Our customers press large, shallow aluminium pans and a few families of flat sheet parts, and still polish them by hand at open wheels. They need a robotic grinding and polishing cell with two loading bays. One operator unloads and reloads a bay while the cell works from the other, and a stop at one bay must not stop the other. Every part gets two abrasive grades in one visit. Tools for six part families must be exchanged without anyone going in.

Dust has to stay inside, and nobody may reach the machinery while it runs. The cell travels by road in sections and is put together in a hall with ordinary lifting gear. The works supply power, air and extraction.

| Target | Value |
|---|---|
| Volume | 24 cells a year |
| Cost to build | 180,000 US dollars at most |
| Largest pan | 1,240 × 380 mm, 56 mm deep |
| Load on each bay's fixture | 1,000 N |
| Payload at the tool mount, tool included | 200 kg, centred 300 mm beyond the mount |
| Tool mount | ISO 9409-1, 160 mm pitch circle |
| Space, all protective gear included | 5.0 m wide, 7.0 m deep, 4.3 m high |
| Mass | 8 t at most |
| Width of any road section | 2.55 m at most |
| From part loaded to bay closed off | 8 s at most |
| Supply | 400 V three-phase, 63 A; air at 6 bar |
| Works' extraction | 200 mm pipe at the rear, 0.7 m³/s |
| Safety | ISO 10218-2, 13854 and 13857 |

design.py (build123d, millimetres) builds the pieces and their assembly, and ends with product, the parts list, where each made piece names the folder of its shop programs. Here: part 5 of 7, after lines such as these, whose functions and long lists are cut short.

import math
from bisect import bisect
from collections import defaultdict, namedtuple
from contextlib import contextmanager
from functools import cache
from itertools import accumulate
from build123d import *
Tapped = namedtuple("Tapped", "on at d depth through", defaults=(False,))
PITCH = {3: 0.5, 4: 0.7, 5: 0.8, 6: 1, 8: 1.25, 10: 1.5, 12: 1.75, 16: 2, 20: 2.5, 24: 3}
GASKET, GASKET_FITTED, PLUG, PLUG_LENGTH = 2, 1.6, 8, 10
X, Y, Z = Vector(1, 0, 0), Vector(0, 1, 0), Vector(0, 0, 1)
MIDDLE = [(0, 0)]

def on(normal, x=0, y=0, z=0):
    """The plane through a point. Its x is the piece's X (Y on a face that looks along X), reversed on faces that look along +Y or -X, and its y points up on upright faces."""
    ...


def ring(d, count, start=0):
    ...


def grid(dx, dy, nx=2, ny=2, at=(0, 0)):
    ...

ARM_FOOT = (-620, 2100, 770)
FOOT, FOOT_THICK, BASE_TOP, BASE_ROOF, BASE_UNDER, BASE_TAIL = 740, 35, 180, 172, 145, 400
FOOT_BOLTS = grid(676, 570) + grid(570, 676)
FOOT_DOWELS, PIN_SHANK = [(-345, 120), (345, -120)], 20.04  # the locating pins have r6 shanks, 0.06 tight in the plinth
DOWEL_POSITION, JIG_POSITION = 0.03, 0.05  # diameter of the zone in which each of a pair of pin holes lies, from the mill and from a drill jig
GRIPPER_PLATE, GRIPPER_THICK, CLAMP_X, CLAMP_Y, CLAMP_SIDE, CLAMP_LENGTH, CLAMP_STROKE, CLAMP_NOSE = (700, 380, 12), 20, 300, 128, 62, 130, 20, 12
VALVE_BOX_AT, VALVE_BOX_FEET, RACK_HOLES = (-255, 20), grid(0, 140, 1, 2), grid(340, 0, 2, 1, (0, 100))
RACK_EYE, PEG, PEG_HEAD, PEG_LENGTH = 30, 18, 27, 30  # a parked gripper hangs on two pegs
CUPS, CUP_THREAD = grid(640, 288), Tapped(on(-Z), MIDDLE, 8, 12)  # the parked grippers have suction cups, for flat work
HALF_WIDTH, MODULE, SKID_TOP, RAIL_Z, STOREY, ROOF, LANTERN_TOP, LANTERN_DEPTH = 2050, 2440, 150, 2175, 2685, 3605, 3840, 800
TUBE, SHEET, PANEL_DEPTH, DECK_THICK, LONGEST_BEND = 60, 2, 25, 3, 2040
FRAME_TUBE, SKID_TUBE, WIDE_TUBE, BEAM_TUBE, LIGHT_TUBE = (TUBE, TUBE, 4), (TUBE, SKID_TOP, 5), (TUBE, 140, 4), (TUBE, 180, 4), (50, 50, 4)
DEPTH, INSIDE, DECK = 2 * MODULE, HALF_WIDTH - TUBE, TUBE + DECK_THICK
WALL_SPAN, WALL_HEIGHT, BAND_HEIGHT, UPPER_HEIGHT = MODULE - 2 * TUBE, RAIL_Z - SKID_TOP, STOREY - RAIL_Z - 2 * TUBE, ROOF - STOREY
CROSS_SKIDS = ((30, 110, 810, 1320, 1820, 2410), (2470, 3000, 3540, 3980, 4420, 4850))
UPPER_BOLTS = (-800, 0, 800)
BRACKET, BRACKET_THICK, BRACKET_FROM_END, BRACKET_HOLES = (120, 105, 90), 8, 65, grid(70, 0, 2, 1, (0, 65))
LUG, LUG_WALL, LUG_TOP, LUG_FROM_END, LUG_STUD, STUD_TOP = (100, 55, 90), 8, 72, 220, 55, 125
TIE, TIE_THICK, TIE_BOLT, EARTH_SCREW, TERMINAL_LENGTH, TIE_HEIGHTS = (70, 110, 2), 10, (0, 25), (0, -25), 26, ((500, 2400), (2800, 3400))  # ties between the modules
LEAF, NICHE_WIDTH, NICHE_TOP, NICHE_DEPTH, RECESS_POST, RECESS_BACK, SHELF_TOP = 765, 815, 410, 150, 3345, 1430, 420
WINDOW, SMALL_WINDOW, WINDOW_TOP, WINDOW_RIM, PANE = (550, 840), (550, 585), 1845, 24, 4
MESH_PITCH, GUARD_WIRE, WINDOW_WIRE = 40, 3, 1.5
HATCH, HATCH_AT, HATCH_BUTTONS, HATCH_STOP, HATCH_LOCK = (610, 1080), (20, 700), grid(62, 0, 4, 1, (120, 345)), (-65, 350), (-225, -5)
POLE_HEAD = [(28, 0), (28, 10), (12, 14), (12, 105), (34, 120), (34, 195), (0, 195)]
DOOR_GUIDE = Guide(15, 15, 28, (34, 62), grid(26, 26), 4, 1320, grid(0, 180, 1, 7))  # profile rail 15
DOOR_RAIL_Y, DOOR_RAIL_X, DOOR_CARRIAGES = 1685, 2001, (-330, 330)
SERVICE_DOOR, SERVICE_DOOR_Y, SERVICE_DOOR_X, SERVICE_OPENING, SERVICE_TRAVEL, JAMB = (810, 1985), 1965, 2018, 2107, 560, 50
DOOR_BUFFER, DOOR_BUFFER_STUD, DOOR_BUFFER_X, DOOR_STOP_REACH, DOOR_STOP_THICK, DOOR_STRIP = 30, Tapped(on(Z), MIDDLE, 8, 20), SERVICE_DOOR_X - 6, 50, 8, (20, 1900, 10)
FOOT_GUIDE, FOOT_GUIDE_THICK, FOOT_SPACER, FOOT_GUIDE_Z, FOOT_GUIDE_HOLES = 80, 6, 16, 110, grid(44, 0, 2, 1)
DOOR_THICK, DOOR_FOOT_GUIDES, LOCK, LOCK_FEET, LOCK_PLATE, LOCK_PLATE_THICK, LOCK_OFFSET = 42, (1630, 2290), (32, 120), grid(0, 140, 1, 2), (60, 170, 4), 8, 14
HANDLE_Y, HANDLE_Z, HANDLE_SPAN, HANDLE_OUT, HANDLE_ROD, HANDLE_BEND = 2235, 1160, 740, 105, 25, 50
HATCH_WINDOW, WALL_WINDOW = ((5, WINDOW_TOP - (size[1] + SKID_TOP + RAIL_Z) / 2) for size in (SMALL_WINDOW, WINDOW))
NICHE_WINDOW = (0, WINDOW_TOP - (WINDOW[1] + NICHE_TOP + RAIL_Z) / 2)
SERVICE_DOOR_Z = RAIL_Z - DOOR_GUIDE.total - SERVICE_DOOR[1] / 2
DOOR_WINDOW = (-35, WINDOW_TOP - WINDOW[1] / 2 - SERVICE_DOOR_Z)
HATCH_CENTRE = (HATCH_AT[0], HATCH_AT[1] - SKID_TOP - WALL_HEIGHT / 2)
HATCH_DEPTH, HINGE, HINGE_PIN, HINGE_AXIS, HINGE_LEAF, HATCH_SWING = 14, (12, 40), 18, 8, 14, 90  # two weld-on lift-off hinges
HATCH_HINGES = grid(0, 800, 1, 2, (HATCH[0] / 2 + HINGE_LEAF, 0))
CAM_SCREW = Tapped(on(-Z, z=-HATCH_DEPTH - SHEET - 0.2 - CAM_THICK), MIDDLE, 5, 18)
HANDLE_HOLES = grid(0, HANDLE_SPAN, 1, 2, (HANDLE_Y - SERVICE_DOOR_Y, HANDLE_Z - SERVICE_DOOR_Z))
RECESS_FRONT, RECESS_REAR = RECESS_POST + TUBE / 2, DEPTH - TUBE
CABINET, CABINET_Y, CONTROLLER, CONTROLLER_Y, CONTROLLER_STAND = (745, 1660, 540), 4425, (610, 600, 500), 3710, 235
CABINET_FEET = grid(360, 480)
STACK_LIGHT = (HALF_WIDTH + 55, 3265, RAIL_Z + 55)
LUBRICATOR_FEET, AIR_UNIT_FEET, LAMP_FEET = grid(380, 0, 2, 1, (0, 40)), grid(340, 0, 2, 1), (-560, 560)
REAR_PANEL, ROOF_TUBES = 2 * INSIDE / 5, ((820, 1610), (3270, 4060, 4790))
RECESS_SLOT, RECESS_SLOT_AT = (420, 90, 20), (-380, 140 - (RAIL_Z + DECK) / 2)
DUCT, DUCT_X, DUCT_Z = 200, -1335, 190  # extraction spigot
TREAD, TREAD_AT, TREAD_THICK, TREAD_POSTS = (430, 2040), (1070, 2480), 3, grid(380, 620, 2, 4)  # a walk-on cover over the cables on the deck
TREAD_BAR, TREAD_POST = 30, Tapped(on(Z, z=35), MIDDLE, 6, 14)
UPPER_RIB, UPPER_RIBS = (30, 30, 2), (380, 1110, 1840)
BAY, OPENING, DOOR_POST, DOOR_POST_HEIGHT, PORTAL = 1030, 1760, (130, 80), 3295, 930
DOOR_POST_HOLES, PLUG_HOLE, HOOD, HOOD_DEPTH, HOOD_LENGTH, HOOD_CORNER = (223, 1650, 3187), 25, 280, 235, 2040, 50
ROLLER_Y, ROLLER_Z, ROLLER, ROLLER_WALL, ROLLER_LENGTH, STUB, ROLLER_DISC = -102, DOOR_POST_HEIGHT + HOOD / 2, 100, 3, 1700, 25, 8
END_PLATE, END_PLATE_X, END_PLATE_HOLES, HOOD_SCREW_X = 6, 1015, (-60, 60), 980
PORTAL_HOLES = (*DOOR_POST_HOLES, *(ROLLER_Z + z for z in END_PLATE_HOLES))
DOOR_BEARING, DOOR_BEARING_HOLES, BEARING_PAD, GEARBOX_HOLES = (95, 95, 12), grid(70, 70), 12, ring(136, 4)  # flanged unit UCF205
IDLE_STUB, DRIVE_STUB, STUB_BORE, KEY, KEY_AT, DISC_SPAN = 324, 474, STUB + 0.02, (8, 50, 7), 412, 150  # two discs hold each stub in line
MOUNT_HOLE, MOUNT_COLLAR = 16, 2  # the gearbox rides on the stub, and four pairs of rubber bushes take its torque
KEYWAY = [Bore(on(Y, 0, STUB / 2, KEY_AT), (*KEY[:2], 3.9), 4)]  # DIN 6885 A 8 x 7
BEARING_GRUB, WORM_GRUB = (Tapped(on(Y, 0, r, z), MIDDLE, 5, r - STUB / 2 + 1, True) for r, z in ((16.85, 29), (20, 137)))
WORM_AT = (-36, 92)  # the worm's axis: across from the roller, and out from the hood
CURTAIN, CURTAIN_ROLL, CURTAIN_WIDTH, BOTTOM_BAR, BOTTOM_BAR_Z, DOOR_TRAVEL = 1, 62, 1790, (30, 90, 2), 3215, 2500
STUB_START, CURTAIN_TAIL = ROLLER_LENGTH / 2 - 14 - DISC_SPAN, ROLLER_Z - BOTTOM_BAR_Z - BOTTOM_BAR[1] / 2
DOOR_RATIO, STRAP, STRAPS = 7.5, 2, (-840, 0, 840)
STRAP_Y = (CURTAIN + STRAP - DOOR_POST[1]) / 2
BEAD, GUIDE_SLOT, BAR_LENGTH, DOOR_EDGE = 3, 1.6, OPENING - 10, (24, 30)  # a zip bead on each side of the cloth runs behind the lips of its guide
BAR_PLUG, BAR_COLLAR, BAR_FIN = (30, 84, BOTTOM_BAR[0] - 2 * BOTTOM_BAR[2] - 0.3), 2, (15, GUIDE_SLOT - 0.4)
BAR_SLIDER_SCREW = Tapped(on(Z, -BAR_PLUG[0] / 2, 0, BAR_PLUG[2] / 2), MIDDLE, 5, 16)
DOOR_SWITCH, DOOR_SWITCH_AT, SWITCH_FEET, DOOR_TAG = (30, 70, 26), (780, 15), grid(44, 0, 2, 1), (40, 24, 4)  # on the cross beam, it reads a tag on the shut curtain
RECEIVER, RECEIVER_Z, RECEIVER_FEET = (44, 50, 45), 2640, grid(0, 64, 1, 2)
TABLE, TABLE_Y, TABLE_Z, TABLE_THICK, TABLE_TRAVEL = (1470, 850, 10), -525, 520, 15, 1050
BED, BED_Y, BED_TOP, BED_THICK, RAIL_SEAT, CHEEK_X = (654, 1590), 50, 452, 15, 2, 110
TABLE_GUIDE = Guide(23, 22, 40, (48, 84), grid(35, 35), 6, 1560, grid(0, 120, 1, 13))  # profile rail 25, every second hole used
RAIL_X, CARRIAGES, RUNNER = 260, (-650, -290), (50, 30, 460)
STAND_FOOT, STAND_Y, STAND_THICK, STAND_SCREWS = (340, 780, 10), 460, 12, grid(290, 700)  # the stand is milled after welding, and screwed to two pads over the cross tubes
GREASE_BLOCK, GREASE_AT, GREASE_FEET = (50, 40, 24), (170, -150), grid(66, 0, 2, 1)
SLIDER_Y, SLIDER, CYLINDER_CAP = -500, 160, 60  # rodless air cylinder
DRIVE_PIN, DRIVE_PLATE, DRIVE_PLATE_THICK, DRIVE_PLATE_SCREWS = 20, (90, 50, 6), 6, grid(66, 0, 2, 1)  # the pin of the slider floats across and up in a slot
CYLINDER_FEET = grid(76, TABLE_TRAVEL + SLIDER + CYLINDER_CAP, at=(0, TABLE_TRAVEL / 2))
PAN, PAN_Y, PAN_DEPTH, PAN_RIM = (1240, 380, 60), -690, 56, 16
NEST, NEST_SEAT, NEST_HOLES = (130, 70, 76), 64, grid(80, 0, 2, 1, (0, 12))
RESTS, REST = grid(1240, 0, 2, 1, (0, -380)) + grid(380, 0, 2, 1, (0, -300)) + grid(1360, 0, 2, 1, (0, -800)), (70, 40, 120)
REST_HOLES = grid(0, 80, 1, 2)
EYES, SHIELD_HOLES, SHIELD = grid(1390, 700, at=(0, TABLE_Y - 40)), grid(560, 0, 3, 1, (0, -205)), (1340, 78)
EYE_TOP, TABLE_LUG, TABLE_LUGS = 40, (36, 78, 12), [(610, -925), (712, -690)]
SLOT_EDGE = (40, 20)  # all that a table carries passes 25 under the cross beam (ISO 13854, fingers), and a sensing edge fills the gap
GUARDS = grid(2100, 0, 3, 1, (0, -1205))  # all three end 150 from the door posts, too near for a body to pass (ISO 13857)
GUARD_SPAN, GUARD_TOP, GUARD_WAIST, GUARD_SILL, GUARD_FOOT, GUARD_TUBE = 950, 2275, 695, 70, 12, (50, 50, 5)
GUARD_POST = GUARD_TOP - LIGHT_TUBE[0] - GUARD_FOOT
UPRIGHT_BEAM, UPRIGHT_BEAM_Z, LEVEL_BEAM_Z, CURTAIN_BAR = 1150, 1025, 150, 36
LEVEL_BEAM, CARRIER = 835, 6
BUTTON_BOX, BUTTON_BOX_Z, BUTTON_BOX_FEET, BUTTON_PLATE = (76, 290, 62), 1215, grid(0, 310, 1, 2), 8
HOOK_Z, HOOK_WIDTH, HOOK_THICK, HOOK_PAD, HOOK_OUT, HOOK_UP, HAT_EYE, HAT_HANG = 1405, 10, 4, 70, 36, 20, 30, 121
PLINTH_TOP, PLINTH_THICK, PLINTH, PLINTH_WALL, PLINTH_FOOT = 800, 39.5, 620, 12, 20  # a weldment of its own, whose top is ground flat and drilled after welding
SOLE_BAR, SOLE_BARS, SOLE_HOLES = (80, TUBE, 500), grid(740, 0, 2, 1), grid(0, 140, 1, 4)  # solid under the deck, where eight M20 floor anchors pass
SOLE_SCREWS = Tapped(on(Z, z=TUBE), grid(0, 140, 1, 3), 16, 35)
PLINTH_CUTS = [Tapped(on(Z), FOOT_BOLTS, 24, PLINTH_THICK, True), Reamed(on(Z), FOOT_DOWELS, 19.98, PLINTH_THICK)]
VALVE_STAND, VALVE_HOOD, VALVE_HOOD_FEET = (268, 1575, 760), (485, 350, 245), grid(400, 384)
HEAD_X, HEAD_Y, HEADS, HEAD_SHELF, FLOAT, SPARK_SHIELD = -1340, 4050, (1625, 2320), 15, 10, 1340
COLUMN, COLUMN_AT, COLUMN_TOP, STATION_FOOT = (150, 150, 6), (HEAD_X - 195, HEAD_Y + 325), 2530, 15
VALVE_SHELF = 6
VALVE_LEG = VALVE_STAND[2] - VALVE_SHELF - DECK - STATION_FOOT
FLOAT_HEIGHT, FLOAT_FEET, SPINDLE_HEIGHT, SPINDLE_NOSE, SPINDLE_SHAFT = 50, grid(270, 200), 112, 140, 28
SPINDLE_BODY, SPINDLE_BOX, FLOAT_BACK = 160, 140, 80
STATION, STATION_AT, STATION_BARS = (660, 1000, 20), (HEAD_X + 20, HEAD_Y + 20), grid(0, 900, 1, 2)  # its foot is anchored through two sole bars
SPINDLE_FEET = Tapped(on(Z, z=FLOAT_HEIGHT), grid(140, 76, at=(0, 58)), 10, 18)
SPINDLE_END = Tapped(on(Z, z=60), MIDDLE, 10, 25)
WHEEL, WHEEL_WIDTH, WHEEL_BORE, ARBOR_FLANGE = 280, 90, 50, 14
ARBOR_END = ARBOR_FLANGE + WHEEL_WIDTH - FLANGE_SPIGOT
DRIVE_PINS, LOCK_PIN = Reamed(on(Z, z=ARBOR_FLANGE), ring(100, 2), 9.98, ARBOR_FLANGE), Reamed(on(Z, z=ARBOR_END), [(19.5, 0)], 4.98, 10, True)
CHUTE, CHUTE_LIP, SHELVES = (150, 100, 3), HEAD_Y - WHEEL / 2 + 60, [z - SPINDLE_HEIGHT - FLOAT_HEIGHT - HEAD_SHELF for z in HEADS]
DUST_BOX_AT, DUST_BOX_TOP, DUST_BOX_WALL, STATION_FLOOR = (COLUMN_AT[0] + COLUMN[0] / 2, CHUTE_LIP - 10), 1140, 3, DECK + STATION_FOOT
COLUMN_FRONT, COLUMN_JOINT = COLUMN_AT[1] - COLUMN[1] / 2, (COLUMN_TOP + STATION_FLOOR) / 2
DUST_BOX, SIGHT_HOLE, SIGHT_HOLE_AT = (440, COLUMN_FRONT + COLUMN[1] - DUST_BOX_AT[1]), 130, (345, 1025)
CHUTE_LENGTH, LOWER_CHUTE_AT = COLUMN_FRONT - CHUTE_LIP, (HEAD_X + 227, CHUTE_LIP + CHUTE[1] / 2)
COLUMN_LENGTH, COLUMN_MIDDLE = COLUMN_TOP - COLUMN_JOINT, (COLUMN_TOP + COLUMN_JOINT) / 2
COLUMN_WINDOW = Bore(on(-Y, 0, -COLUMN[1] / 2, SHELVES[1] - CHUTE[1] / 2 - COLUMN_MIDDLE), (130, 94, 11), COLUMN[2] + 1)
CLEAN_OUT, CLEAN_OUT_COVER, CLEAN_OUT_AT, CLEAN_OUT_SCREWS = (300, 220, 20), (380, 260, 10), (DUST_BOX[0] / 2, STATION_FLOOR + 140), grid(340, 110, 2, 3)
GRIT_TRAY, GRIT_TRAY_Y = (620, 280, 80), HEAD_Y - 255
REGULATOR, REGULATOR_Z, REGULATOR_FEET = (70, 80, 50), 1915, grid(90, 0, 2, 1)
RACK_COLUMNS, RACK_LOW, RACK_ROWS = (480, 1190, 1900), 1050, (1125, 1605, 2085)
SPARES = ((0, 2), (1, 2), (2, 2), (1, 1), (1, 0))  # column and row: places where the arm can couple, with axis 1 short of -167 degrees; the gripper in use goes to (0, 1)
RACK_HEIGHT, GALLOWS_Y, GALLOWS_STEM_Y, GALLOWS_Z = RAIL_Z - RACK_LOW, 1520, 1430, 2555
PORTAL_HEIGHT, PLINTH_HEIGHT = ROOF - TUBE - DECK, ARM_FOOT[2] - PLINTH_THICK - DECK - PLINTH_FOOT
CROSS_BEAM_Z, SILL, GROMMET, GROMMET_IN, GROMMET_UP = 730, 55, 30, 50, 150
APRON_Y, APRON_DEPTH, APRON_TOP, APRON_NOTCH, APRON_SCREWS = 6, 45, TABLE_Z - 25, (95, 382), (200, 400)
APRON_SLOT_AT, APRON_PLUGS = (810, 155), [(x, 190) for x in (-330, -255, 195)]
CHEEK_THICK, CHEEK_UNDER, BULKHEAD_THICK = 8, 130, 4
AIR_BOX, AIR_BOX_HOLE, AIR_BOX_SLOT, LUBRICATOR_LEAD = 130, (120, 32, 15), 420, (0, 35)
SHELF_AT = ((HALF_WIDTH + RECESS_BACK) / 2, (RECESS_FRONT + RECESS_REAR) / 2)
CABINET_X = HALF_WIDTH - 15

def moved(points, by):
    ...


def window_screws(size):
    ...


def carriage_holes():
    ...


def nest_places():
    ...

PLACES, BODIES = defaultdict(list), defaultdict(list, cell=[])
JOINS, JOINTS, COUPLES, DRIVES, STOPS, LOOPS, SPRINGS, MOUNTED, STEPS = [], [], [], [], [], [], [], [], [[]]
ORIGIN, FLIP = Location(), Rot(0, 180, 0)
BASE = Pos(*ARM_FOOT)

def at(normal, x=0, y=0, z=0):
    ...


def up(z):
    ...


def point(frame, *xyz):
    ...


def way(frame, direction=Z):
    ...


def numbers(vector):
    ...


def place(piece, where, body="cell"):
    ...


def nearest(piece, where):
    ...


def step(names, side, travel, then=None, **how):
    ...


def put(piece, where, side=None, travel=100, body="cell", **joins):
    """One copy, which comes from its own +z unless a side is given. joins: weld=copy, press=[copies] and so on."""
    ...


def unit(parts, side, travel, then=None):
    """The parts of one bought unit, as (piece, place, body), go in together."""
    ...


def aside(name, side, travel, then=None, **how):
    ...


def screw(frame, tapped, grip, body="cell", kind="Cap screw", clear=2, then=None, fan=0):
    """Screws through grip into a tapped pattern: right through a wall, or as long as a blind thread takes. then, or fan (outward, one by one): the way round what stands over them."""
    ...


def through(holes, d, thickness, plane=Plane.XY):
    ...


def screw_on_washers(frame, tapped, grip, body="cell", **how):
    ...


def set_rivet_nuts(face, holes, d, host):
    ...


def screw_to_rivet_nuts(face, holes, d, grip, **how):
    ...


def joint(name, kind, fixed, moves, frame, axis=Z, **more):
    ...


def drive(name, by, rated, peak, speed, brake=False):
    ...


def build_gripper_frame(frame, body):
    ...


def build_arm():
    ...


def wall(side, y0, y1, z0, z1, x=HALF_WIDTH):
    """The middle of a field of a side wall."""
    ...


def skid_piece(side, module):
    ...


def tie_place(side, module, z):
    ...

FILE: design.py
def weld_lower_frame(module):
    """Skids, deck, posts, rails and plain panels of the front (0) or rear (1) module."""
    start, x, frame = module * MODULE, INSIDE + TUBE / 2, {}
    middle, near, far = start + MODULE / 2, start + TUBE, start + MODULE - TUBE
    skids = {s: put(skid_piece(s, module), at(-Y * s, s * x, middle, SKID_TOP / 2), Z) for s in (-1, 1)}
    cross = [put("Cross tube", at(X, 0, y, TUBE / 2), Z, 200, weld=list(skids.values())) for y in CROSS_SKIDS[module]]
    for s, skid in skids.items():
        deck = put(("Plinth deck", "Station deck")[module] if s < 0 else "Deck plate", Pos(s * INSIDE / 2, middle, TUBE), weld=[skid, *cross])
        posts = [put("Corner post", Pos(s * x, y, (STOREY - TUBE + SKID_TOP) / 2), weld=skid) for y in (near - TUBE / 2, far + TUBE / 2)]
        rail = put("Door rail tube" if (module, s) == (0, 1) else "Wall rail", at(Y, s * x, middle, RAIL_Z + TUBE / 2), X * s, weld=posts)
        top = put(("Front top rail", "Rear top rail")[module], at(Y, s * x, middle, STOREY - TUBE / 2), Z, weld=posts)
        put("Band panel" if module else f"{'Left' if s < 0 else 'Right'} band panel", wall(s, near, far, RAIL_Z + TUBE, STOREY - TUBE), weld=[rail, top])
        for z in TIE_HEIGHTS[0]:
            put("Module tie", tie_place(s, module, z), -X * s, weld=posts[1 - module])
        for y in (start + LUG_FROM_END, start + MODULE - LUG_FROM_END):
            put("Levelling lug", at(X * s, s * HALF_WIDTH, y, LUG_TOP) * Rot(0, 0, 180), weld=skid)
        frame[s] = {"skid": skid, "deck": deck, "posts": posts, "rail": rail, "top": top}
    for spot in moved(TREAD_POSTS, TREAD_AT):
        if start < spot[1] < start + MODULE:
            put("Tread post", Pos(*spot, DECK), weld=frame[1]["deck"])
    for y0, y1 in ((near, middle), (middle, far)):
        put("Wall panel", wall(-1, y0, y1, SKID_TOP, RAIL_Z), weld=[frame[-1]["skid"], frame[-1]["rail"]])
    return frame


HATCH_PANEL = wall(1, TUBE, TUBE + LEAF, SKID_TOP, RAIL_Z)
WINDOW_PANEL = wall(1, TUBE + LEAF, TUBE + 2 * LEAF, SKID_TOP, RAIL_Z)
NICHE_PANEL = wall(1, MODULE + TUBE, MODULE + TUBE + NICHE_WIDTH, NICHE_TOP, RAIL_Z)
NICHE_BACK = wall(1, MODULE + TUBE, MODULE + TUBE + NICHE_WIDTH, SKID_TOP, NICHE_TOP, HALF_WIDTH - NICHE_DEPTH)
HATCH_FACE = HATCH_PANEL * Pos(*HATCH_CENTRE)
RECESS_WALL = wall(1, RECESS_FRONT, DEPTH - PANEL_DEPTH, DECK, RAIL_Z, RECESS_BACK)
LOCK_SEAT = at(-X, INSIDE, MODULE - TUBE / 2, HANDLE_Z)


def weld_front_module():
    frame = weld_lower_frame(0)
    left, right = frame[-1], frame[1]
    for s in (-1, 1):
        bay, deck = Pos(s * BAY, 0), frame[s]["deck"]
        outer = put("Portal post", bay * Pos(s * PORTAL, TUBE / 2, DECK + PORTAL_HEIGHT / 2), -Y, weld=[deck, frame[s]["posts"][0]])
        frame[s]["portal"] = inner = put("Portal post", bay * Pos(-s * PORTAL, TUBE / 2, DECK + PORTAL_HEIGHT / 2), -Y, weld=deck)
        put("Sill duct", bay * up(DECK), -Y, weld=deck)
        for y in sorted({y for _, y in STAND_SCREWS}):
            put("Table pad", bay * Pos(0, STAND_Y + y, DECK), weld=deck)
        put("Cross beam", bay * at(X, 0, TUBE / 2, CROSS_BEAM_Z), -Y, weld=[inner, outer])
        put("Header panel", bay * at(-Y, z=(ROOF - TUBE + DOOR_POST_HEIGHT) / 2), weld=[inner, outer])
    put("Centre strip", at(-Y, z=DECK + PORTAL_HEIGHT / 2), weld=[left["portal"], right["portal"]])
    MOUNTED.extend(put("Sole bar", Pos(*spot), -Z, weld=left["deck"]) for spot in moved(SOLE_BARS, ARM_FOOT))
    x, y, z = VALVE_STAND
    feet = [Pos(x + dx, y - 60, DECK) for dx in (-110, 110)]
    put("Valve shelf", Pos(x, y, z - VALVE_SHELF), weld=[put("Valve stand leg", spot * up(STATION_FOOT + VALVE_LEG / 2), weld=put("Valve stand foot", spot, weld=right["deck"])) for spot in feet])
    rack = put("Rack rail", at(Y, -INSIDE, MODULE / 2, RACK_LOW + TUBE / 2), X, weld=left["posts"])
    for y in (column + dy for column in RACK_COLUMNS for dy, _ in RACK_HOLES):
        put("Rack upright", Pos(25 - INSIDE, y, RACK_LOW + TUBE + RACK_HEIGHT / 2), X, weld=[rack, left["rail"]])
    stem = put("Gallows stem", Pos(25 - INSIDE, GALLOWS_STEM_Y, (GALLOWS_Z + RAIL_Z) / 2), X, weld=left["rail"])
    put("Hose gallows", at(Y, 25 - INSIDE, GALLOWS_Y, GALLOWS_Z + 25), X, weld=stem)
    sheet = put("Hatch panel", HATCH_PANEL, weld=[right["skid"], right["rail"]])
    put("Air box", HATCH_FACE * up(-SHEET - AIR_BOX) * FLIP, weld=sheet)
    for spot in HATCH_HINGES:
        put("Hinge pin half", HATCH_FACE * Pos(*spot, HINGE_AXIS), weld=sheet)
    put("Window panel", WINDOW_PANEL, weld=[right["skid"], right["rail"]])
    put("Door header", wall(1, TUBE + 2 * LEAF, MODULE - TUBE, SERVICE_OPENING, RAIL_Z), weld=right["rail"])
    put("Door jamb", wall(1, MODULE - TUBE - JAMB, MODULE - TUBE, SKID_TOP, SERVICE_OPENING), weld=right["posts"][1])
    y = SERVICE_DOOR_Y - SERVICE_DOOR[0] / 2 - SERVICE_TRAVEL - DOOR_BUFFER - DOOR_STOP_THICK
    for s, z, host in ((-1, RAIL_Z, "rail"), (1, SKID_TOP, "skid")):
        put("Door stop", at(Y, DOOR_BUFFER_X, y, z + s * DOOR_STOP_REACH) * Rot(0, 0, 90 - 90 * s), Z * s, weld=right[host])
    put("Lock plate", LOCK_SEAT, weld=right["posts"][1])


def weld_rear_module():
    frame = weld_lower_frame(1)
    left, right = frame[-1], frame[1]
    rail = put("Cross tube", at(X, 0, DEPTH - TUBE / 2, RAIL_Z + TUBE / 2), Y, weld=[left["posts"][1], right["posts"][1]])
    top = put("Cross tube", at(X, 0, DEPTH - TUBE / 2, STOREY - TUBE / 2), Y, weld=[left["top"], right["top"]])
    foot = put("Station foot", Pos(*STATION_AT, DECK), weld=left["deck"])
    MOUNTED.extend(put("Sole bar", Pos(*spot) * Rot(0, 0, 90), -Z, weld=left["deck"]) for spot in moved(STATION_BARS, STATION_AT))
    lower = put("Station column", Pos(*COLUMN_AT, COLUMN_MIDDLE - COLUMN_LENGTH) * Rot(0, 0, 90) * FLIP, Z, weld=foot)
    sill = COLUMN_MIDDLE - COLUMN_LENGTH - COLUMN_WINDOW.on.origin.Z - COLUMN_WINDOW.size[1] / 2
    put("Column cap", Pos(*COLUMN_AT, sill - DUST_BOX_WALL), travel=COLUMN_LENGTH, weld=lower)
    column, roof = put("Station column", Pos(*COLUMN_AT, COLUMN_MIDDLE), weld=lower), DUST_BOX_TOP + DUST_BOX_WALL
    put("Column cap", Pos(*COLUMN_AT, COLUMN_TOP - DUST_BOX_WALL), weld=column)
    box = put("Dust box", corner := Pos(*DUST_BOX_AT), X, weld=foot)
    put("Dust box side", corner * at(-X, 0, (DUST_BOX[1] - COLUMN[1]) / 2, (DUST_BOX_TOP + STATION_FLOOR) / 2), weld=[foot, box])
    lid = put("Dust box lid", corner * Pos(DUST_BOX[0] / 2, DUST_BOX[1] / 2, DUST_BOX_TOP), X, weld=box)
    put("Spark shield", corner * at(-Y, DUST_BOX[0] / 2, DUST_BOX[1] - 110, roof + SPARK_SHIELD / 2), X, weld=[lid, column])
    put("Grit chute", Pos(*LOWER_CHUTE_AT, roof + CHUTE_LENGTH / 2), weld=lid)
    shelves = [put("Head shelf", Pos(HEAD_X, HEAD_Y + FLOAT_BACK, z), -Y, weld=column) for z in SHELVES]
    put("Shelf gusset", at(X, DUST_BOX_AT[0] - 45, COLUMN_FRONT, SHELVES[0]), -Y, weld=[shelves[0], column])
    put("Grit chute", at(Y, COLUMN_AT[0], CHUTE_LIP + CHUTE_LENGTH / 2, SHELVES[1] - CHUTE[1] / 2), -Y, weld=[shelves[1], column])
    for k in range(-2, 3):
        put("Duct panel" if k == -2 else "Rear panel", at(Y, k * REAR_PANEL, DEPTH, (RAIL_Z + DECK) / 2), weld=[rail, frame[-1 if k < 0 else 1]["deck"]])
    put("Extraction duct", at(Y, DUCT_X, DUST_BOX_AT[1] + DUST_BOX[1], DUCT_Z), travel=1000, weld=box)
    for s in (-1, 1):
        put("Rear band panel", at(Y, s * INSIDE / 2, DEPTH, (RAIL_Z + STOREY) / 2), weld=[rail, top])
    post = put("Recess post", Pos(INSIDE + TUBE / 2, RECESS_POST, SKID_TOP + WALL_HEIGHT / 2), X, weld=[right["skid"], right["rail"]])
    put("Lamp bracket", Pos(HALF_WIDTH, *STACK_LIGHT[1:]), X, weld=right["rail"])
    put("Niche", NICHE_BACK * FLIP, X, 200, weld=[post, right["posts"][0]])
    put("Niche panel", NICHE_PANEL, weld=[post, right["posts"][0]])
    x, z = (INSIDE + RECESS_BACK - PANEL_DEPTH) / 2, (RAIL_Z + DECK) / 2
    back = put("Recess back", RECESS_WALL, -X, weld=right["deck"])
    put("Recess side", at(Y, x, RECESS_FRONT, z), -X, weld=[right["deck"], post])
    put("Recess roof", Pos(x, SHELF_AT[1] - PANEL_DEPTH / 2, RAIL_Z), weld=back)
    shelf = put("Shelf", Pos(*SHELF_AT, SHELF_TOP), X, 700, weld=[post, right["posts"][1], back])
    put("Controller stand", Pos(CABINET_X - CONTROLLER[2] / 2, CONTROLLER_Y, SHELF_TOP + CONTROLLER_STAND), X, 600, weld=shelf)

def weld_upper_module(module):
    out, x, z = 2 * module - 1, INSIDE + TUBE / 2, ROOF - TUBE / 2
    wide, eaves, tall, fronts, sides, walls = WIDE_TUBE[1], [], [], [], [], []
    for s in (-1, 1):
        tall.append(put("Lantern post", Pos(s * x, MODULE + out * wide / 2, (LANTERN_TOP + STOREY) / 2)))
        ends = tall[-1:]
        for height in TIE_HEIGHTS[1]:
            put("Module tie", tie_place(s, module, height), -X * s, weld=tall[-1])
        if not module:
            fronts.append(put("Upper post", Pos(s * x, wide / 2, (ROOF + STOREY) / 2)))
            ends.append(fronts[-1])
        field = (MODULE + wide, DEPTH) if module else (wide, MODULE - wide)
        walls.append(put(("Upper front panel", "Upper rear panel")[module], wall(s, *field, STOREY, ROOF), weld=ends))
        for y in UPPER_RIBS * (not module):
            put("Upper rib", Pos(s * (HALF_WIDTH - SHEET - UPPER_RIB[0] / 2), y, (ROOF + STOREY) / 2), -X * s, weld=walls[-1])
        eaves.append(put("Eave rail", at(Y, s * (x - TUBE), MODULE + out * (MODULE - TUBE) / 2, z), Z, weld=ends))
        sides.append(put("Lantern side", wall(s, MODULE + out * wide, MODULE + out * LANTERN_DEPTH, ROOF, LANTERN_TOP), weld=[tall[-1], walls[-1]]))
    ridge = put("Cross tube", at(X, 0, MODULE + out * TUBE / 2, LANTERN_TOP - TUBE / 2), Z, weld=tall)
    if fronts:
        put("Cross tube", at(X, 0, TUBE / 2, z), Z, weld=fronts)
    tubes = [put("Roof tube", at(X, 0, y, z), Z, weld=eaves) for y in ROOF_TUBES[module]]
    for s, eave, side, sheet in zip((-1, 1), eaves, sides, walls):
        if module:
            put("Upper back panel", at(Y, s * INSIDE / 2, DEPTH, (ROOF + STOREY) / 2), weld=[tubes[-1], eave])
        put("Roof sheet", Pos(s * HALF_WIDTH / 2, MODULE + out * (MODULE + LANTERN_DEPTH) / 2, ROOF), weld=[eave, sheet])
        put("Lantern cover", Pos(s * LONGEST_BEND / 2, MODULE) * Rot(0, 0, 180 * module), travel=300, weld=[ridge, side])
    put("Roof lamp", lamp := at(-Z, 0, ROOF_TUBES[module][module], ROOF - TUBE))
    screw(lamp, through([(x, 0) for x in LAMP_FEET], 4, FRAME_TUBE[2]), 5)


def bolt_on(piece, where, holes, d, thread, foot, side=None, travel=100, body="cell"):
    name = put(piece, where, side, travel, body)
    screw(where, through(holes, d, thread), foot, body, clear=12)
    return name


def bolt_through(face, holes, grip, kind="Cap screw", body="cell"):
    """M5 screws through the side wall, with their nuts inside the cabin; face is where the nuts bear."""
    screw(face, through(holes, 5, 5), grip, body, kind, clear=12)
    step([place("Nut M5", face * Pos(x, y) * FLIP, body) for x, y in holes], -X, 300)


def fit_window(face, size, body="cell"):
    name, back = "Window" if size == WINDOW else "Small window", face * up(-SHEET - PANE)
    with aside(f"window {len(PLACES['Window pane']) + len(PLACES['Small window pane']) + 1}", X, 60):
        put(f"{name} mesh", face * up(SHEET), body=body, weld=put(f"{name} frame", face, body=body))
    put(f"{name} pane", back, -X, 300, body)
    step([place("Pane spacer", back * Pos(x, y), body) for x, y in window_screws(size)], -X, 300)
    put(f"{name} frame", back * up(-SHEET), -X, 300, body)
    bolt_through(back * up(-SHEET), window_screws(size), PANE + 3 * SHEET, "Button screw", body)


def hang_hatch():
    body, latch, face = "hatch", "hatch latch", HATCH_FACE * up(HATCH_DEPTH)
    with aside(body, None, 0, path=[numbers(v) for v in (Z * (HINGE_PIN + 1), Y * 7.5, X * 80)]):
        leaf = put("Hatch", face, body=body)
        for spot in HATCH_HINGES:
            put("Hinge socket half", HATCH_FACE * Pos(*spot, HINGE_AXIS), Y, body=body, weld=leaf)
        for piece, spot in (("Stop button", HATCH_STOP), *[("Push button", spot) for spot in HATCH_BUTTONS]):
            put(piece, face * Pos(*spot), travel=60, body=body)
        parts = unit([("Hatch lock", lock := face * Pos(*HATCH_LOCK), body), ("Hatch handle", lock, latch)], X, 60)
        for spot in (HATCH_STOP, HATCH_LOCK, *HATCH_BUTTONS):
            put("Device nut", face * Pos(*spot, -SHEET) * FLIP, travel=45, body=body)
        put("Hatch cam", lock * up(CAM_SCREW.on.origin.Z), -X, body=latch)
        screw(lock, CAM_SCREW, 0, latch, "Button screw")
    joint(body, "hinge", "cell", body, HATCH_FACE * Pos(*HATCH_HINGES[0], HINGE_AXIS) * Pos(0, 15), Y, range=[0, HATCH_SWING], after={latch: 90})
    joint(latch, "hinge", body, latch, lock, range=[0, 90], holds_by=parts[::-1])
    STOPS.extend({"joint": body, "at": end, "between": [leaf, other]} for end, other in ((0, "Hatch panel-1"), (HATCH_SWING, "Hinge pin half-1")))


def fit_side_wall():
    for sheet, spot, size in ((HATCH_PANEL, HATCH_WINDOW, SMALL_WINDOW), (WINDOW_PANEL, WALL_WINDOW, WINDOW), (NICHE_PANEL, NICHE_WINDOW, WINDOW)):
        fit_window(sheet * Pos(*spot), size)
    put("Air box edging", HATCH_FACE * Pos(0, -AIR_BOX_SLOT, -AIR_BOX), snap="Air box-1")
    put("Recess edging", RECESS_WALL * Pos(*RECESS_SLOT_AT), snap="Recess back-1")
    put("Air service unit", HATCH_FACE * up(-AIR_BOX), travel=200)
    bolt_through(HATCH_FACE * up(-AIR_BOX - SHEET), AIR_UNIT_FEET, SHEET + 5)
    hang_hatch()
    put("Lubricator", NICHE_BACK * up(SHEET), travel=200)
    bolt_through(NICHE_BACK, LUBRICATOR_FEET, SHEET + 4)
    buffers = [put("Door buffer", stop * up(DOOR_STOP_THICK), travel=30) for stop in PLACES["Door stop"]]
    post = at(-Y, DOOR_BUFFER_X, MODULE - TUBE, SERVICE_DOOR_Z)
    strip = put("Door edge strip", post, travel=20, glue=nearest("Corner post", post))
    rail, door, body = at(-Z, DOOR_RAIL_X, DOOR_RAIL_Y, RAIL_Z), at(X, SERVICE_DOOR_X, SERVICE_DOOR_Y, SERVICE_DOOR_Z), "service door"
    hangers = [at(-Z, DOOR_RAIL_X, SERVICE_DOOR_Y + y, RAIL_Z) for y in DOOR_CARRIAGES]
    parts = unit([("Door rail", rail), *[("Door carriage", hanger, body) for hanger in hangers]], -Z, 30, X * -300)
    screw(rail, through(DOOR_GUIDE.fixings, DOOR_GUIDE.m, 4), DOOR_GUIDE.height - 1.5 * DOOR_GUIDE.m)
    with aside(body, -X, 400):
        leaf = put("Service door", door, body=body)
        edge = at(Y, INSIDE - 20, SERVICE_DOOR_Y + SERVICE_DOOR[0] / 2 - SHEET - LOCK_PLATE_THICK, HANDLE_Z)
        put("Lock plate", edge, -X, body=body, weld=leaf)
        bolt_on("Lock armature", edge * Pos(LOCK_OFFSET, 0, LOCK_PLATE_THICK), LOCK_FEET, 5, LOCK_PLATE_THICK, 5, body=body)
        fit_window(door * Pos(*DOOR_WINDOW), WINDOW, body)
        put("Door handle", at(X, SERVICE_DOOR_X, HANDLE_Y, HANDLE_Z), body=body)
        screw(door * FLIP, Tapped(Plane.XY, [(-x, y) for x, y in HANDLE_HOLES], 8, 20), SHEET, body)
    for hanger in hangers:
        screw(hanger * up(DOOR_GUIDE.total), Tapped(Plane.XY, [p for p in DOOR_GUIDE.holes if p[0] < 0], DOOR_GUIDE.m, 7.5), SHEET, body, then=X * -300)
    for y in DOOR_FOOT_GUIDES:
        set_rivet_nuts(face := at(-X, INSIDE, y, FOOT_GUIDE_Z), FOOT_GUIDE_HOLES, 8, "Door skid-1")
        for piece, out in (("Foot guide spacer", 0), ("Foot guide spacer", FOOT_SPACER / 2), ("Door foot guide", FOOT_SPACER)):
            put(piece, face * up(out))
        screw_to_rivet_nuts(face, FOOT_GUIDE_HOLES, 8, FOOT_SPACER + FOOT_GUIDE_THICK)
    joint(body, "slide", "cell", body, Pos(DOOR_RAIL_X, SERVICE_DOOR_Y, RAIL_Z - 10), -Y, range=[0, SERVICE_TRAVEL])
    STOPS.extend([{"joint": body, "at": 0, "between": [leaf, strip]}, {"joint": body, "at": SERVICE_TRAVEL, "between": [leaf, buffers[0]]}])
    bolt_on("Guard lock", LOCK_SEAT * Pos(LOCK_OFFSET, 0, LOCK_PLATE_THICK), LOCK_FEET, 5, LOCK_PLATE_THICK, 5)
    pole = Pos(*STACK_LIGHT)
    unit([("Stack light pole", pole), *[(f"Stack light {part}", pole * up(POLE_HEAD[-1][1] + 54 * k)) for k, part in enumerate(("green", "amber", "red", "buzzer"))]], Z, 60)
    put("Device nut", pole * up(-3) * FLIP, travel=45)
    front, stand = Pos(CABINET_X, CABINET_Y, SHELF_TOP), Pos(CABINET_X, CONTROLLER_Y, SHELF_TOP + CONTROLLER_STAND)
    lamps = [(f"Cabinet {kind}", front * at(X, 0, y, z)) for row, z in ((("green lamp", "green lamp", "button", "red lamp"), 740), (("button",) * 4, 650)) for kind, (y, _) in zip(row, grid(125, 0, 4, 1, (35, 0)))]
    unit([("Cell cabinet", front), ("Cabinet isolator", front * at(X, 0, -200, 1170)), ("Cabinet screen", front * at(X, 0, 35, 965)), ("Cabinet handle", front * at(X, 0, -325, 790)), *lamps], X, 700)
    screw(front, Tapped(on(-Z, -CABINET[2] / 2), CABINET_FEET, 8, 20), 3, clear=90, then=X * 700)
    unit([("Arm controller", stand), ("Controller switch panel", stand * at(X, 0, -240, 300)), ("Teach pendant", stand * Pos(-130, -20, CONTROLLER[1])), ("Pendant lead hook", stand * at(X, 0, 40, 480))], X, 700)
    screw(stand, Tapped(on(-Z, -CONTROLLER[2] / 2), CABINET_FEET, 8, 20), 3, clear=160, then=X * 700)


def build_table(side, name):
    bay, body = Pos(side * BAY, 0), f"table {name}"
    seat, top = BED_TOP - RAIL_SEAT, bay * up(TABLE_Z + TABLE_THICK)
    with aside(f"table stand {name}", Z, 60, Y * -1100):
        foot = put("Table foot", pads := bay * Pos(0, STAND_Y, DECK + STAND_THICK))
        cheeks = [put("Table cheek", bay * at(X, x - CHEEK_THICK / 2), Z, weld=foot) for x in (-CHEEK_X, CHEEK_X)]
        put("Table bulkhead", bay * at(Y, 0, APRON_Y, (BED_TOP - BED_THICK + CHEEK_UNDER) / 2), Z, 400, weld=cheeks)
        put("Table skirt", bay, -Y, 700, weld=put("Table bed", bay * Pos(0, BED_Y, BED_TOP), weld=cheeks))
        for x in (-RAIL_X, RAIL_X):
            bolt_on("Table rail", bay * Pos(x, BED_Y, seat), TABLE_GUIDE.fixings, TABLE_GUIDE.m, BED_THICK - RAIL_SEAT, TABLE_GUIDE.height - 1.5 * TABLE_GUIDE.m)
    for s in (-1, 1):
        screw_on_washers(pads, through([p for p in STAND_SCREWS if p[0] * s > 0], 12, STAND_THICK - 2), STAND_THICK, clear=60, then=X * (250 * s))
    for s, piece in ((-1, "Apron"), (1, "Right apron")):
        holes, post, face = [(0, z) for z in APRON_SCREWS], bay * at(-X * s, s * (PORTAL - TUBE / 2), TUBE / 2), bay * at(-Y, y=APRON_Y)
        set_rivet_nuts(post, holes, 8, nearest("Portal post", post))
        put("Air box edging", face * Pos(s * APRON_SLOT_AT[0], APRON_SLOT_AT[1]), snap=(sheet := put(piece, face, travel=80)))
        screw_to_rivet_nuts(post, holes, 8, SHEET, clear=60, then=(over_beam := Y * 500 + Z * 900))
        screw(bay * at(X * s, s * (CHEEK_X + CHEEK_THICK / 2), TUBE / 2), through(holes, 8, CHEEK_THICK), SHEET, clear=260, then=over_beam)
        for spot in (p for p in APRON_PLUGS if p[0] * s > 0):
            put("Hole plug", face * Pos(*spot), travel=20, snap=sheet)
    put("Table sensing edge", bay * at(X, TUBE - PORTAL, SLOT_EDGE[0] / 2 + 6, CROSS_BEAM_Z - (BEAM_TUBE[1] + SLOT_EDGE[1]) / 2), -Y, glue=nearest("Cross beam", bay))
    for x in (-RAIL_X, RAIL_X):
        for y in CARRIAGES:
            put("Table carriage", bay * Pos(x, y, seat), Y, 900 - y, body)
        put("Runner", bay * Pos(x, sum(CARRIAGES) / 2, seat + TABLE_GUIDE.total), body=body)
    parts = unit([("Rodless cylinder", cylinder := bay * Pos(0, SLIDER_Y, BED_TOP)), ("Rodless slider", cylinder, body)], Z, 100)
    screw(cylinder, through(CYLINDER_FEET, 8, BED_THICK), 8)
    with aside(f"table top {name}", Z, 30, Y * -300):
        put("Table plate", bay * Pos(0, TABLE_Y, TABLE_Z), body=body)
        bolt_on("Grease divider", bay * at(-Z, *GREASE_AT, TABLE_Z), GREASE_FEET, 5, 10, 5, body=body)
    screw(bay * up(seat + TABLE_GUIDE.total), Tapped(Plane.XY, carriage_holes(), 6, 12), RUNNER[1] + TABLE_THICK, body)
    bolt_on("Drive plate", top * Pos(0, SLIDER_Y), DRIVE_PLATE_SCREWS, 6, TABLE_THICK, DRIVE_PLATE_THICK, body=body)
    bolt_on("Dust shield", top, SHIELD_HOLES, 6, 12, 1.5, body=body)
    nests = [put("Nest", top * spot, body=body) for spot in nest_places()]
    for spot in nest_places():
        screw_on_washers(top * spot, through(NEST_HOLES, 8, TABLE_THICK), NEST[2] - 40, body, clear=12)
    for spot in RESTS:
        bolt_on("Rest block", top * Pos(*spot), REST_HOLES, 8, 10, REST[1], body=body)
    step([place("Nut M10", bay * at(-Z, x, y, TABLE_Z), body) for x, y in EYES], -Z, 30)
    step([place("Eye bolt", bay * Pos(x, y, TABLE_Z), body) for x, y in EYES], -Z, EYE_TOP + 15)
    step([place("Nut M10", top * Pos(x, y), body) for x, y in EYES], Z, 30)
    step([place("Table lug", top * Pos(x, y), body) for x, y in TABLE_LUGS], Z, 30)
    if name == "A":
        put("Workpiece", top * Pos(0, PAN_Y, NEST_SEAT), body=body, rests=nests)
    joint(body, "slide", "cell", body, cylinder * up(25), Y, range=[0, TABLE_TRAVEL])
    drive(body, parts, 750, 750, 300)
    STOPS.extend({"joint": body, "at": end, "between": parts[::-1]} for end in (0, TABLE_TRAVEL))


def build_door(side, name):
    bay, roller, door, hand = Pos(side * BAY, 0), f"roller {name}", f"door {name}", "Left" if side < 0 else "Right"
    axle, front = bay * at(X * side, 0, ROLLER_Y, ROLLER_Z), bay * at(-Y)
    put("Grommet", at(X * side, side * HALF_WIDTH, TUBE + GROMMET_IN, (RAIL_Z + STOREY) / 2 + GROMMET_UP), travel=20, snap=f"{hand} band panel-1")
    for s, piece in ((-1, "Left door post"), (1, "Right door post")):
        set_rivet_nuts(front, [(s * PORTAL, z) for z in PORTAL_HOLES], 8, nearest("Portal post", bay * Pos(s * PORTAL, 0)))
        post = put(piece, bay * Pos(s * OPENING / 2, 0), -Y)
        screw_to_rivet_nuts(front, [(s * PORTAL, z) for z in DOOR_POST_HOLES], 8, SHEET)
        for z in DOOR_POST_HOLES:
            put("Hole plug", bay * at(-Y, s * PORTAL, -DOOR_POST[1], z), travel=20, snap=post)
        put("Curtain guide", bay * Pos(s * OPENING / 2, -DOOR_POST[1] / 2) * Rot(0, 0, 90 - 90 * s), -X * s, 30, glue=post)
    with aside(f"bottom bar {name}", Z, 500):
        bar = put("Bottom bar", bay * at(X, 0, -DOOR_POST[1] / 2, BOTTOM_BAR_Z), Z, body=door)
        for s in (-1, 1):
            put("Bar slider", mouth := bay * at(Y, s * BAR_LENGTH / 2, -DOOR_POST[1] / 2, BOTTOM_BAR_Z) * Rot(0, 0, 90 + 90 * s), X * s, 50, door)
            screw(mouth, BAR_SLIDER_SCREW, (BOTTOM_BAR[0] - BAR_PLUG[2]) / 2, door, "Button screw")
    put("Door sensing edge", bay * at(X, -BAR_LENGTH / 2, -DOOR_POST[1] / 2, BOTTOM_BAR_Z - (BOTTOM_BAR[1] + DOOR_EDGE[1]) / 2), -Z, body=door, glue=bar)
    sill = CROSS_BEAM_Z + BEAM_TUBE[1] / 2
    bolt_on("Door switch", bay * Pos(*DOOR_SWITCH_AT, sill), SWITCH_FEET, 4, BEAM_TUBE[2], 5)
    put("Edge receiver", flank := bay * at(X, TUBE / 2 - PORTAL, TUBE / 2, RECEIVER_Z))
    screw(flank, through(RECEIVER_FEET, 4, FRAME_TUBE[2]), 5, clear=150)
    with aside(f"door head {name}", -Y, 400):
        drum = put("Roller tube", axle * up(-ROLLER_LENGTH / 2), Z, body=roller)
        for end, piece in ((axle, "Drive stub"), (axle * FLIP, "Idle stub")):
            with aside(f"{piece.lower()} {name}", way(end), DISC_SPAN + 30):
                shaft = put(piece, end * up(STUB_START), body=roller)
                discs = [put("Roller disc", end * up(ROLLER_LENGTH / 2 - ROLLER_DISC - 2 - back), -way(end), DISC_SPAN + 30, roller, weld=shaft) for back in (0, DISC_SPAN)]
                put("Roller neck", end * up(ROLLER_LENGTH / 2 - 2), travel=DRIVE_STUB, body=roller, weld=discs[0])
            JOINS.append([discs[0], drum, "weld"])
        step([roll := place("Curtain roll", axle * up(-CURTAIN_WIDTH / 2), roller), tail := place("Curtain tail", bay * at(-Y, 0, CURTAIN / 2 - DOOR_POST[1] / 2, ROLLER_Z - CURTAIN_TAIL / 2), door)], None, 0, in_place="wound")
        JOINS.extend([[roll, drum, "glue"], [tail, bar, "glue"]])  # one cloth, whose welded hems are held by keder strips in roller and bar
        for s in (side, -side):
            inside = bay * at(-X * s, s * (END_PLATE_X - END_PLATE - BEARING_PAD), ROLLER_Y, ROLLER_Z)
            with aside(f"hood end {name}{s:+}", X * s, 260):
                put("Bearing pad", inside * up(-BEARING_PAD), weld=put("Hood end", bay * Pos(s * END_PLATE_X, 0, ROLLER_Z) * Rot(0, 90 - 90 * s, 0)))
                unit([("Bearing housing", inside), ("Bearing insert", inside * up(2), roller)], -X * s, 80)
                screw(inside, through(DOOR_BEARING_HOLES, 10, BEARING_PAD - 1), 14)
            put("Set screw M5x8", inside * at(Y, 0, STUB / 2 + 8, BEARING_GRUB.on.origin.Z + 2), travel=60, body=roller)
        put("Parallel key", axle * up(STUB_START) * KEYWAY[0].on.location * up(-4), travel=20, body=roller)
        for flank in (axle * up(END_PLATE_X), axle * up(END_PLATE_X - END_PLATE) * FLIP):
            step([place("Gearbox bush", flank * Pos(x, y)) for x, y in GEARBOX_HOLES], way(flank), 20)
        face = axle * up(END_PLATE_X + MOUNT_COLLAR)  # each door has its gear motor at the outer end
        motor = face * at(-Y, side * WORM_AT[0], -92, WORM_AT[1]) * Rot(0, 0, 90 - 90 * side)  # its terminal box looks to the rear
        parts = unit([("Door motor", motor), ("Worm wheel", face, roller), (f"{hand} worm gearbox", face), ("Door encoder", face)], X * side, 160)
        put("Set screw M5x8", face * at(Y, 0, STUB / 2 + 8, WORM_GRUB.on.origin.Z), travel=60, body=roller)
        screw(face * FLIP, through(GEARBOX_HOLES, 8, 10), END_PLATE + 2 * MOUNT_COLLAR)
        put("Door tag", bay * at(Y, DOOR_SWITCH_AT[0], (CURTAIN - DOOR_POST[1]) / 2, sill + DOOR_SWITCH[2] / 2 + DOOR_TRAVEL), body=door, glue=tail)
    screw_to_rivet_nuts(front, [(s * PORTAL, ROLLER_Z + z) for s in (-1, 1) for z in END_PLATE_HOLES], 8, END_PLATE)
    put("Door hood", bay * up(ROLLER_Z), -Y, 300)
    screw(bay, through([(s * HOOD_SCREW_X, ROLLER_Z + z) for s in (-1, 1) for z in END_PLATE_HOLES], 6, END_PLATE, on(-Y, y=1.5 - HOOD_DEPTH)), 1.5, kind="Button screw")
    turn = math.pi * CURTAIN_ROLL / 180
    joint(roller, "hinge", "cell", roller, bay * Pos(0, ROLLER_Y, ROLLER_Z), -X, range=[0, int(DOOR_TRAVEL / turn)])
    joint(door, "cord", "cell", door, bay * Pos(0, STRAP_Y, ROLLER_Z), -Z, range=[0, DOOR_TRAVEL])
    COUPLES.append({"follows": door, "drive": roller, "ratio": turn, "drum": roll})
    drive(roller, [parts[2], parts[1]], 32, 48, 1400 * 6 / DOOR_RATIO, True)


def build_guard(k):
    guard, half = Pos(*GUARDS[k]), LIGHT_TUBE[0] / 2
    with aside(f"guard {k + 1}", Z, 100):
        feet = [put("Guard foot", guard * Pos(0, y)) for y in (0, GUARD_SPAN)]
        posts = [put(piece, guard * Pos(0, y, GUARD_FOOT + GUARD_POST / 2), weld=foot) for piece, y, foot in zip(("Guard front post", "Guard rear post"), (0, GUARD_SPAN), feet)]
        for y, post in zip((0, GUARD_SPAN), posts):
            for s in (-1, 1):
                put("Guard gusset", guard * at(-Y * s, s * half, y + 3 * s, GUARD_FOOT), X * s, weld=post)
        rails = [put(piece, guard * at(Y, 0, GUARD_SPAN / 2, z), X, weld=posts) for piece, z in (("Guard rail", GUARD_SILL + half), ("Guard rail", GUARD_WAIST + half), ("Guard top rail", GUARD_TOP - half))]
        for s in (-1, 1):
            put("Guard cap", guard * at(Y * s, 0, GUARD_SPAN / 2 + s * (GUARD_SPAN / 2 + half), GUARD_TOP - half), weld=rails[2])
        put("Kick plate", guard * at(X, 16, GUARD_SPAN / 2, (GUARD_WAIST + GUARD_SILL) / 2 + half), weld=rails[:2])
        put("Guard mesh", guard * at(X, -GUARD_WIRE, GUARD_SPAN / 2, (GUARD_TOP + GUARD_WAIST) / 2), weld=rails[1:])
        front = guard * at(-Y, 0, -half, BUTTON_BOX_Z)
        if k == 1:
            put("Button box plate", front, weld=posts[0])
        hooks = [(spot, put("Hat hook", spot, weld=post)) for post, y in zip(posts, (0, GUARD_SPAN)) for spot in [guard * at(X, half, y, HOOK_Z)] if k == 2]
        for s in ((1,), (1, -1), (-1,))[k]:
            level = at(X * s, s * half, GUARD_SPAN / 2, LEVEL_BEAM_Z) * Rot(0, 0, 90)
            put("Curtain carrier", guard * level, weld=posts)
            for kind, span, spot in (("Upright", UPRIGHT_BEAM, at(X * s, s * half, 0, UPRIGHT_BEAM_Z)), ("Level", LEVEL_BEAM, level * up(CARRIER))):
                unit([(f"{kind} light curtain", guard * spot), (f"{kind} curtain lens", guard * spot * up(CURTAIN_BAR - 2))], X * s, 60)
                screw_on_washers(guard * spot, through(grid(0, span, 1, 2), 5, GUARD_TUBE[2]), 4)
        if k == 1:
            buttons = [(piece, front * Pos(0, 100 - 50 * n, BUTTON_PLATE + BUTTON_BOX[2])) for n, piece in enumerate(("Box stop button", *["Box push button"] * 4))]
            unit([("Button box", front * up(BUTTON_PLATE)), *buttons], -Y, 60)
            screw(front * up(BUTTON_PLATE), through(BUTTON_BOX_FEET, 5, BUTTON_PLATE - 1), 5)
    MOUNTED.extend(feet)
    for spot, hook in hooks:
        step([hat := place("Hard hat", spot * Pos(0, -HAT_HANG - 3 - HAT_EYE / 2, 2 * HOOK_THICK))], Z, HOOK_UP + 1, X * 80)
        JOINS.append([hat, hook, "linked"])  # it hangs on an open hook, and lifts off


def build_plinth():
    with aside("plinth", Z, 2800):
        foot = put("Plinth foot", Pos(*ARM_FOOT[:2], DECK))
        sides = [put("Plinth wall", BASE * Rot(0, 0, a) * at(X, PLINTH / 2 - PLINTH_WALL, PLINTH_WALL / 2, -PLINTH_THICK - PLINTH_HEIGHT / 2), weld=foot) for a in range(0, 360, 90)]
        JOINS.extend([sides[k - 1], sides[k], "weld"] for k in range(4))
        top = put("Plinth top", BASE, weld=sides)
    for spot in moved(SOLE_BARS, ARM_FOOT):
        screw(Pos(*spot), SOLE_SCREWS, DECK_THICK + PLINTH_FOOT, then=X * math.copysign(100, spot[0] - ARM_FOOT[0]))
    for kind, (x, y) in zip(("Round", "Diamond"), FOOT_DOWELS):
        put(f"{kind} locating pin", BASE * Pos(x, y) * Rot(0, 0, math.degrees(math.atan2(y, x))), press=top)


def build_wheel_head(k):
    shelf, carrier, spindle = Pos(HEAD_X, HEAD_Y + FLOAT_BACK, HEADS[k] - SPINDLE_HEIGHT - FLOAT_HEIGHT), f"float {k + 1}", f"wheel {k + 1}"
    nose = shelf * at(X * (-1) ** k, 0, -FLOAT_BACK, FLOAT_HEIGHT + SPINDLE_HEIGHT) * up(SPINDLE_NOSE)
    slide = unit([("Float base", shelf), ("Float table", shelf, carrier)], -Y, 400)
    screw(shelf, through(FLOAT_FEET, 10, HEAD_SHELF), 12)
    motor = unit([(("Wheel motor", "Upper wheel motor")[k], nose, carrier), ("Wheel motor shaft", nose, spindle)], -Y, 400)
    screw(shelf, SPINDLE_FEET, 14, carrier, clear=260, then=Y * -500)
    arbor = put("Wheel arbor", nose, body=spindle)
    for spot in DRIVE_PINS.at:
        put("Dowel 10x30", nose * Pos(*spot), body=spindle, press=arbor)
    put("Dowel 5x20", nose * Pos(*LOCK_PIN.at[0], ARBOR_END - LOCK_PIN.depth + 0.5), body=spindle, press=arbor)
    put("Abrasive wheel", nose * up(ARBOR_FLANGE), body=spindle)
    put("Wheel flange", nose * up(ARBOR_FLANGE + WHEEL_WIDTH), body=spindle)
    screw_on_washers(nose, SPINDLE_END, ARBOR_FLANGE + WHEEL_WIDTH + 12 - SPINDLE_END.on.origin.Z, spindle)
    joint(carrier, "slide", "cell", carrier, shelf * up(20), Y, range=[-FLOAT, FLOAT])
    joint(spindle, "hinge", carrier, spindle, nose * up(-SPINDLE_NOSE))
    drive(carrier, slide, 500, 750, 100)
    drive(spindle, motor, 26, 39, 1440 * 6)
    STOPS.extend({"joint": carrier, "at": end, "between": slide[::-1]} for end in (-FLOAT, FLOAT))

def fit_dust_box():
    front = Pos(*DUST_BOX_AT) * at(-Y)
    set_rivet_nuts(face := front * Pos(*CLEAN_OUT_AT), CLEAN_OUT_SCREWS, 8, "Dust box-1")
    put("Clean-out gasket", face)
    put("Clean-out cover", face * up(GASKET_FITTED))
    screw_to_rivet_nuts(face, CLEAN_OUT_SCREWS, 8, GASKET_FITTED + DUST_BOX_WALL)
    put("Sight plug", front * Pos(*SIGHT_HOLE_AT), press="Dust box-1")
    put("Grit tray", at(-Z, STATION_AT[0], GRIT_TRAY_Y, STATION_FLOOR), Z, rests="Station foot-1")
    bolt_on("Float regulator", at(-Y, COLUMN_AT[0], COLUMN_FRONT, REGULATOR_Z), REGULATOR_FEET, 5, COLUMN[2], 5)


def fit_feet(side, module):
    middle = Pos(side * HALF_WIDTH, (module + 0.5) * MODULE)
    for end in (-1, 1):
        face, stud = middle * at(X * side, y=end * (MODULE / 2 - BRACKET_FROM_END)), middle * Pos(side * LUG_STUD, end * (MODULE / 2 - LUG_FROM_END))
        set_rivet_nuts(face, BRACKET_HOLES, 12, nearest(skid_piece(side, module), middle))
        MOUNTED.append(put("Anchor bracket", face))
        screw_to_rivet_nuts(face, BRACKET_HOLES, 12, BRACKET_THICK)
        put("Nut M16", stud * up(LUG_TOP - LUG_WALL) * FLIP)
        put("Levelling foot", stud, -Z, STUD_TOP)
        put("Nut M16", stud * up(LUG_TOP))


def tie_modules(heights):
    """Bolts the two modules of a storey together, and gives each its earth terminal."""
    for side, z in ((side, z) for side in (-1, 1) for z in heights):
        for module, piece in enumerate(("Bolt M16x40", "Nut M16")):
            tie = tie_place(side, module, z)
            step([place(piece, tie * Pos(*TIE_BOLT, TIE_THICK))], way(tie), 45, Vector(-side * (INSIDE - BAY), 0, min(0, TIE_HEIGHTS[1][0] - z)))
    for module in (0, 1):
        bolt_on("Earth terminal", tie_place(1, module, heights[0]) * Pos(*EARTH_SCREW, TIE_THICK), MIDDLE, 8, TIE_THICK - 1, 1)


def build_cell():
    weld_front_module()
    with aside("rear module", Y, 300):
        weld_rear_module()
    for side in (-1, 1):
        for module in (0, 1):
            fit_feet(side, module)
    tie_modules(TIE_HEIGHTS[0])
    for k in range(len(HEADS)):
        build_wheel_head(k)
    fit_dust_box()
    for column, row in SPARES:
        spot = at(-X, LIGHT_TUBE[0] + GRIPPER_THICK - INSIDE, RACK_COLUMNS[column], RACK_ROWS[row])
        face = spot * up(GRIPPER_THICK) * FLIP
        drop, pegs = (RACK_EYE - PEG) / 2, []
        for hole in (holes := moved(RACK_HOLES, (0, drop))):
            set_rivet_nuts(face, [hole], 8, nearest("Rack upright", face * Pos(*hole)))
            pegs.append(put("Rack peg", face * Pos(*hole)))
        screw_to_rivet_nuts(face, holes, 8, PEG_LENGTH)
        with aside(f"parked gripper {column + 1}.{row + 1}", Z, drop, X * 100):
            frame = build_gripper_frame(spot, "cell")
            for cup in CUPS:
                put("Suction cup", seat := spot * Pos(*cup, GRIPPER_THICK))
                screw(seat, CUP_THREAD, GRIPPER_THICK)
        JOINS.extend([frame, peg, "rests"] for peg in pegs)
    bolt_on("Valve terminal", Pos(*VALVE_STAND), AIR_UNIT_FEET, 5, VALVE_SHELF, 5)
    with aside("valve hood", Z, 300):
        hood = put("Valve hood", Pos(*VALVE_STAND))
        for s in (-1, 1):
            put("Valve hood end", Pos(*VALVE_STAND) * at(X * s, s * VALVE_HOOD[0] / 2), weld=hood)
    screw(Pos(*VALVE_STAND), through(VALVE_HOOD_FEET, 6, VALVE_SHELF), SHEET)
    fit_side_wall()
    put("Tread cover", Pos(*TREAD_AT, DECK + TREAD_POST.on.origin.Z + TREAD_THICK))
    screw(Pos(*TREAD_AT, DECK), TREAD_POST._replace(at=TREAD_POSTS), TREAD_THICK, kind="Button screw")
    build_plinth()
    with aside("arm", Z, 3000):
        build_arm()
    for s in (-1, 1):
        screw(BASE, PLINTH_CUTS[0]._replace(at=[p for p in FOOT_BOLTS if p[1] * s > 0], through=False), FOOT_THICK, kind="Bolt", clear=10, then=Y * (330 * s))
    for module, rails in enumerate(("Front top rail", "Rear top rail")):
        faces, holes = [rail * at(Y, y=TUBE / 2) for rail in PLACES[rails]], [(0, y + module * WIDE_TUBE[1] / 2) for y in UPPER_BOLTS]
        for face in faces:
            set_rivet_nuts(face, holes, 8, nearest(rails, face))
        with aside(f"upper module {module + 1}", Z, 1200):
            weld_upper_module(module)
        for face in faces:
            screw_to_rivet_nuts(face, holes, 8, SHEET, then=X * -math.copysign(300, face.position.X))
    tie_modules(TIE_HEIGHTS[1])
    for side, name in ((-1, "A"), (1, "B")):
        build_table(side, name)
        build_door(side, name)
    for k in range(len(GUARDS)):
        build_guard(k)


def copies(piece, shape):
    return [where * shape for where in PLACES[piece]]


def threads(*patterns, male=False):
    """The threads of a bought part."""
    return [{"male": male, "d": t.d, "pitch": PITCH.get(t.d, 1), "from": point(t.on.location, x, y, 0), "to": point(t.on.location, x, y, -t.depth)} for t in patterns for x, y in t.at]


def positioned(face, spots, zone=DOWEL_POSITION):
    """Holes for a pair of round pins, which must meet their mates without fitting."""
    return {"features": [{"at": point(face.location, x, y, -5), "position": zone} for x, y in spots]}


def made(folder, material, finish, **more):
    return {"folder": folder, "material": material, "finish": finish, **more}


def bought(name, material, finish, grams, **more):
    return {"bought": name, "material": material, "finish": finish, "grams": grams, **more}


# ================================================================ cables and hoses
CABLES = []
SHEATH, SERVO_SHEATH, AIR, EARTH, CLEAR_HOSE = "black rubber", "#26272a rubber", "#2a6fc9 plastic", "#8fb82a plastic", "#d8dade plastic"
LANE, DUCT_LEVEL, CORES, BUNDLE_BEND = 12, 140, [(0, 0), *ring(32, 7)], 140


def leg(frame, *points, body="cell"):
    return [(body, (frame * Pos(*p)).position) for p in points]


def plug(frame, reach, body="cell"):
    """Straight into the terminal at a frame's origin."""
    return leg(frame, (0, 0, reach), (0, 0, 0), body=body)


def on_deck(d, *points):
    return leg(up(DECK + d / 2), *points)


def headings(path):
    return [(b - a).normalized() for (_, a), (_, b) in zip(path, path[1:])]


def core(path, k):
    """The way of one cable in a bundle that follows the path."""
    ways = headings(path)
    across = ways[0].cross(Z).normalized()
    shift = across * CORES[k][0] + ways[0].cross(across) * CORES[k][1]
    out = []
    for (body, p), a, b in zip(path, ways[:1] + ways, ways + ways[-1:]):
        lean = shift.dot(b) / (1 + a.dot(b))
        out.append((body, p + shift - a * lean))
        shift -= (a + b) * lean
    return out
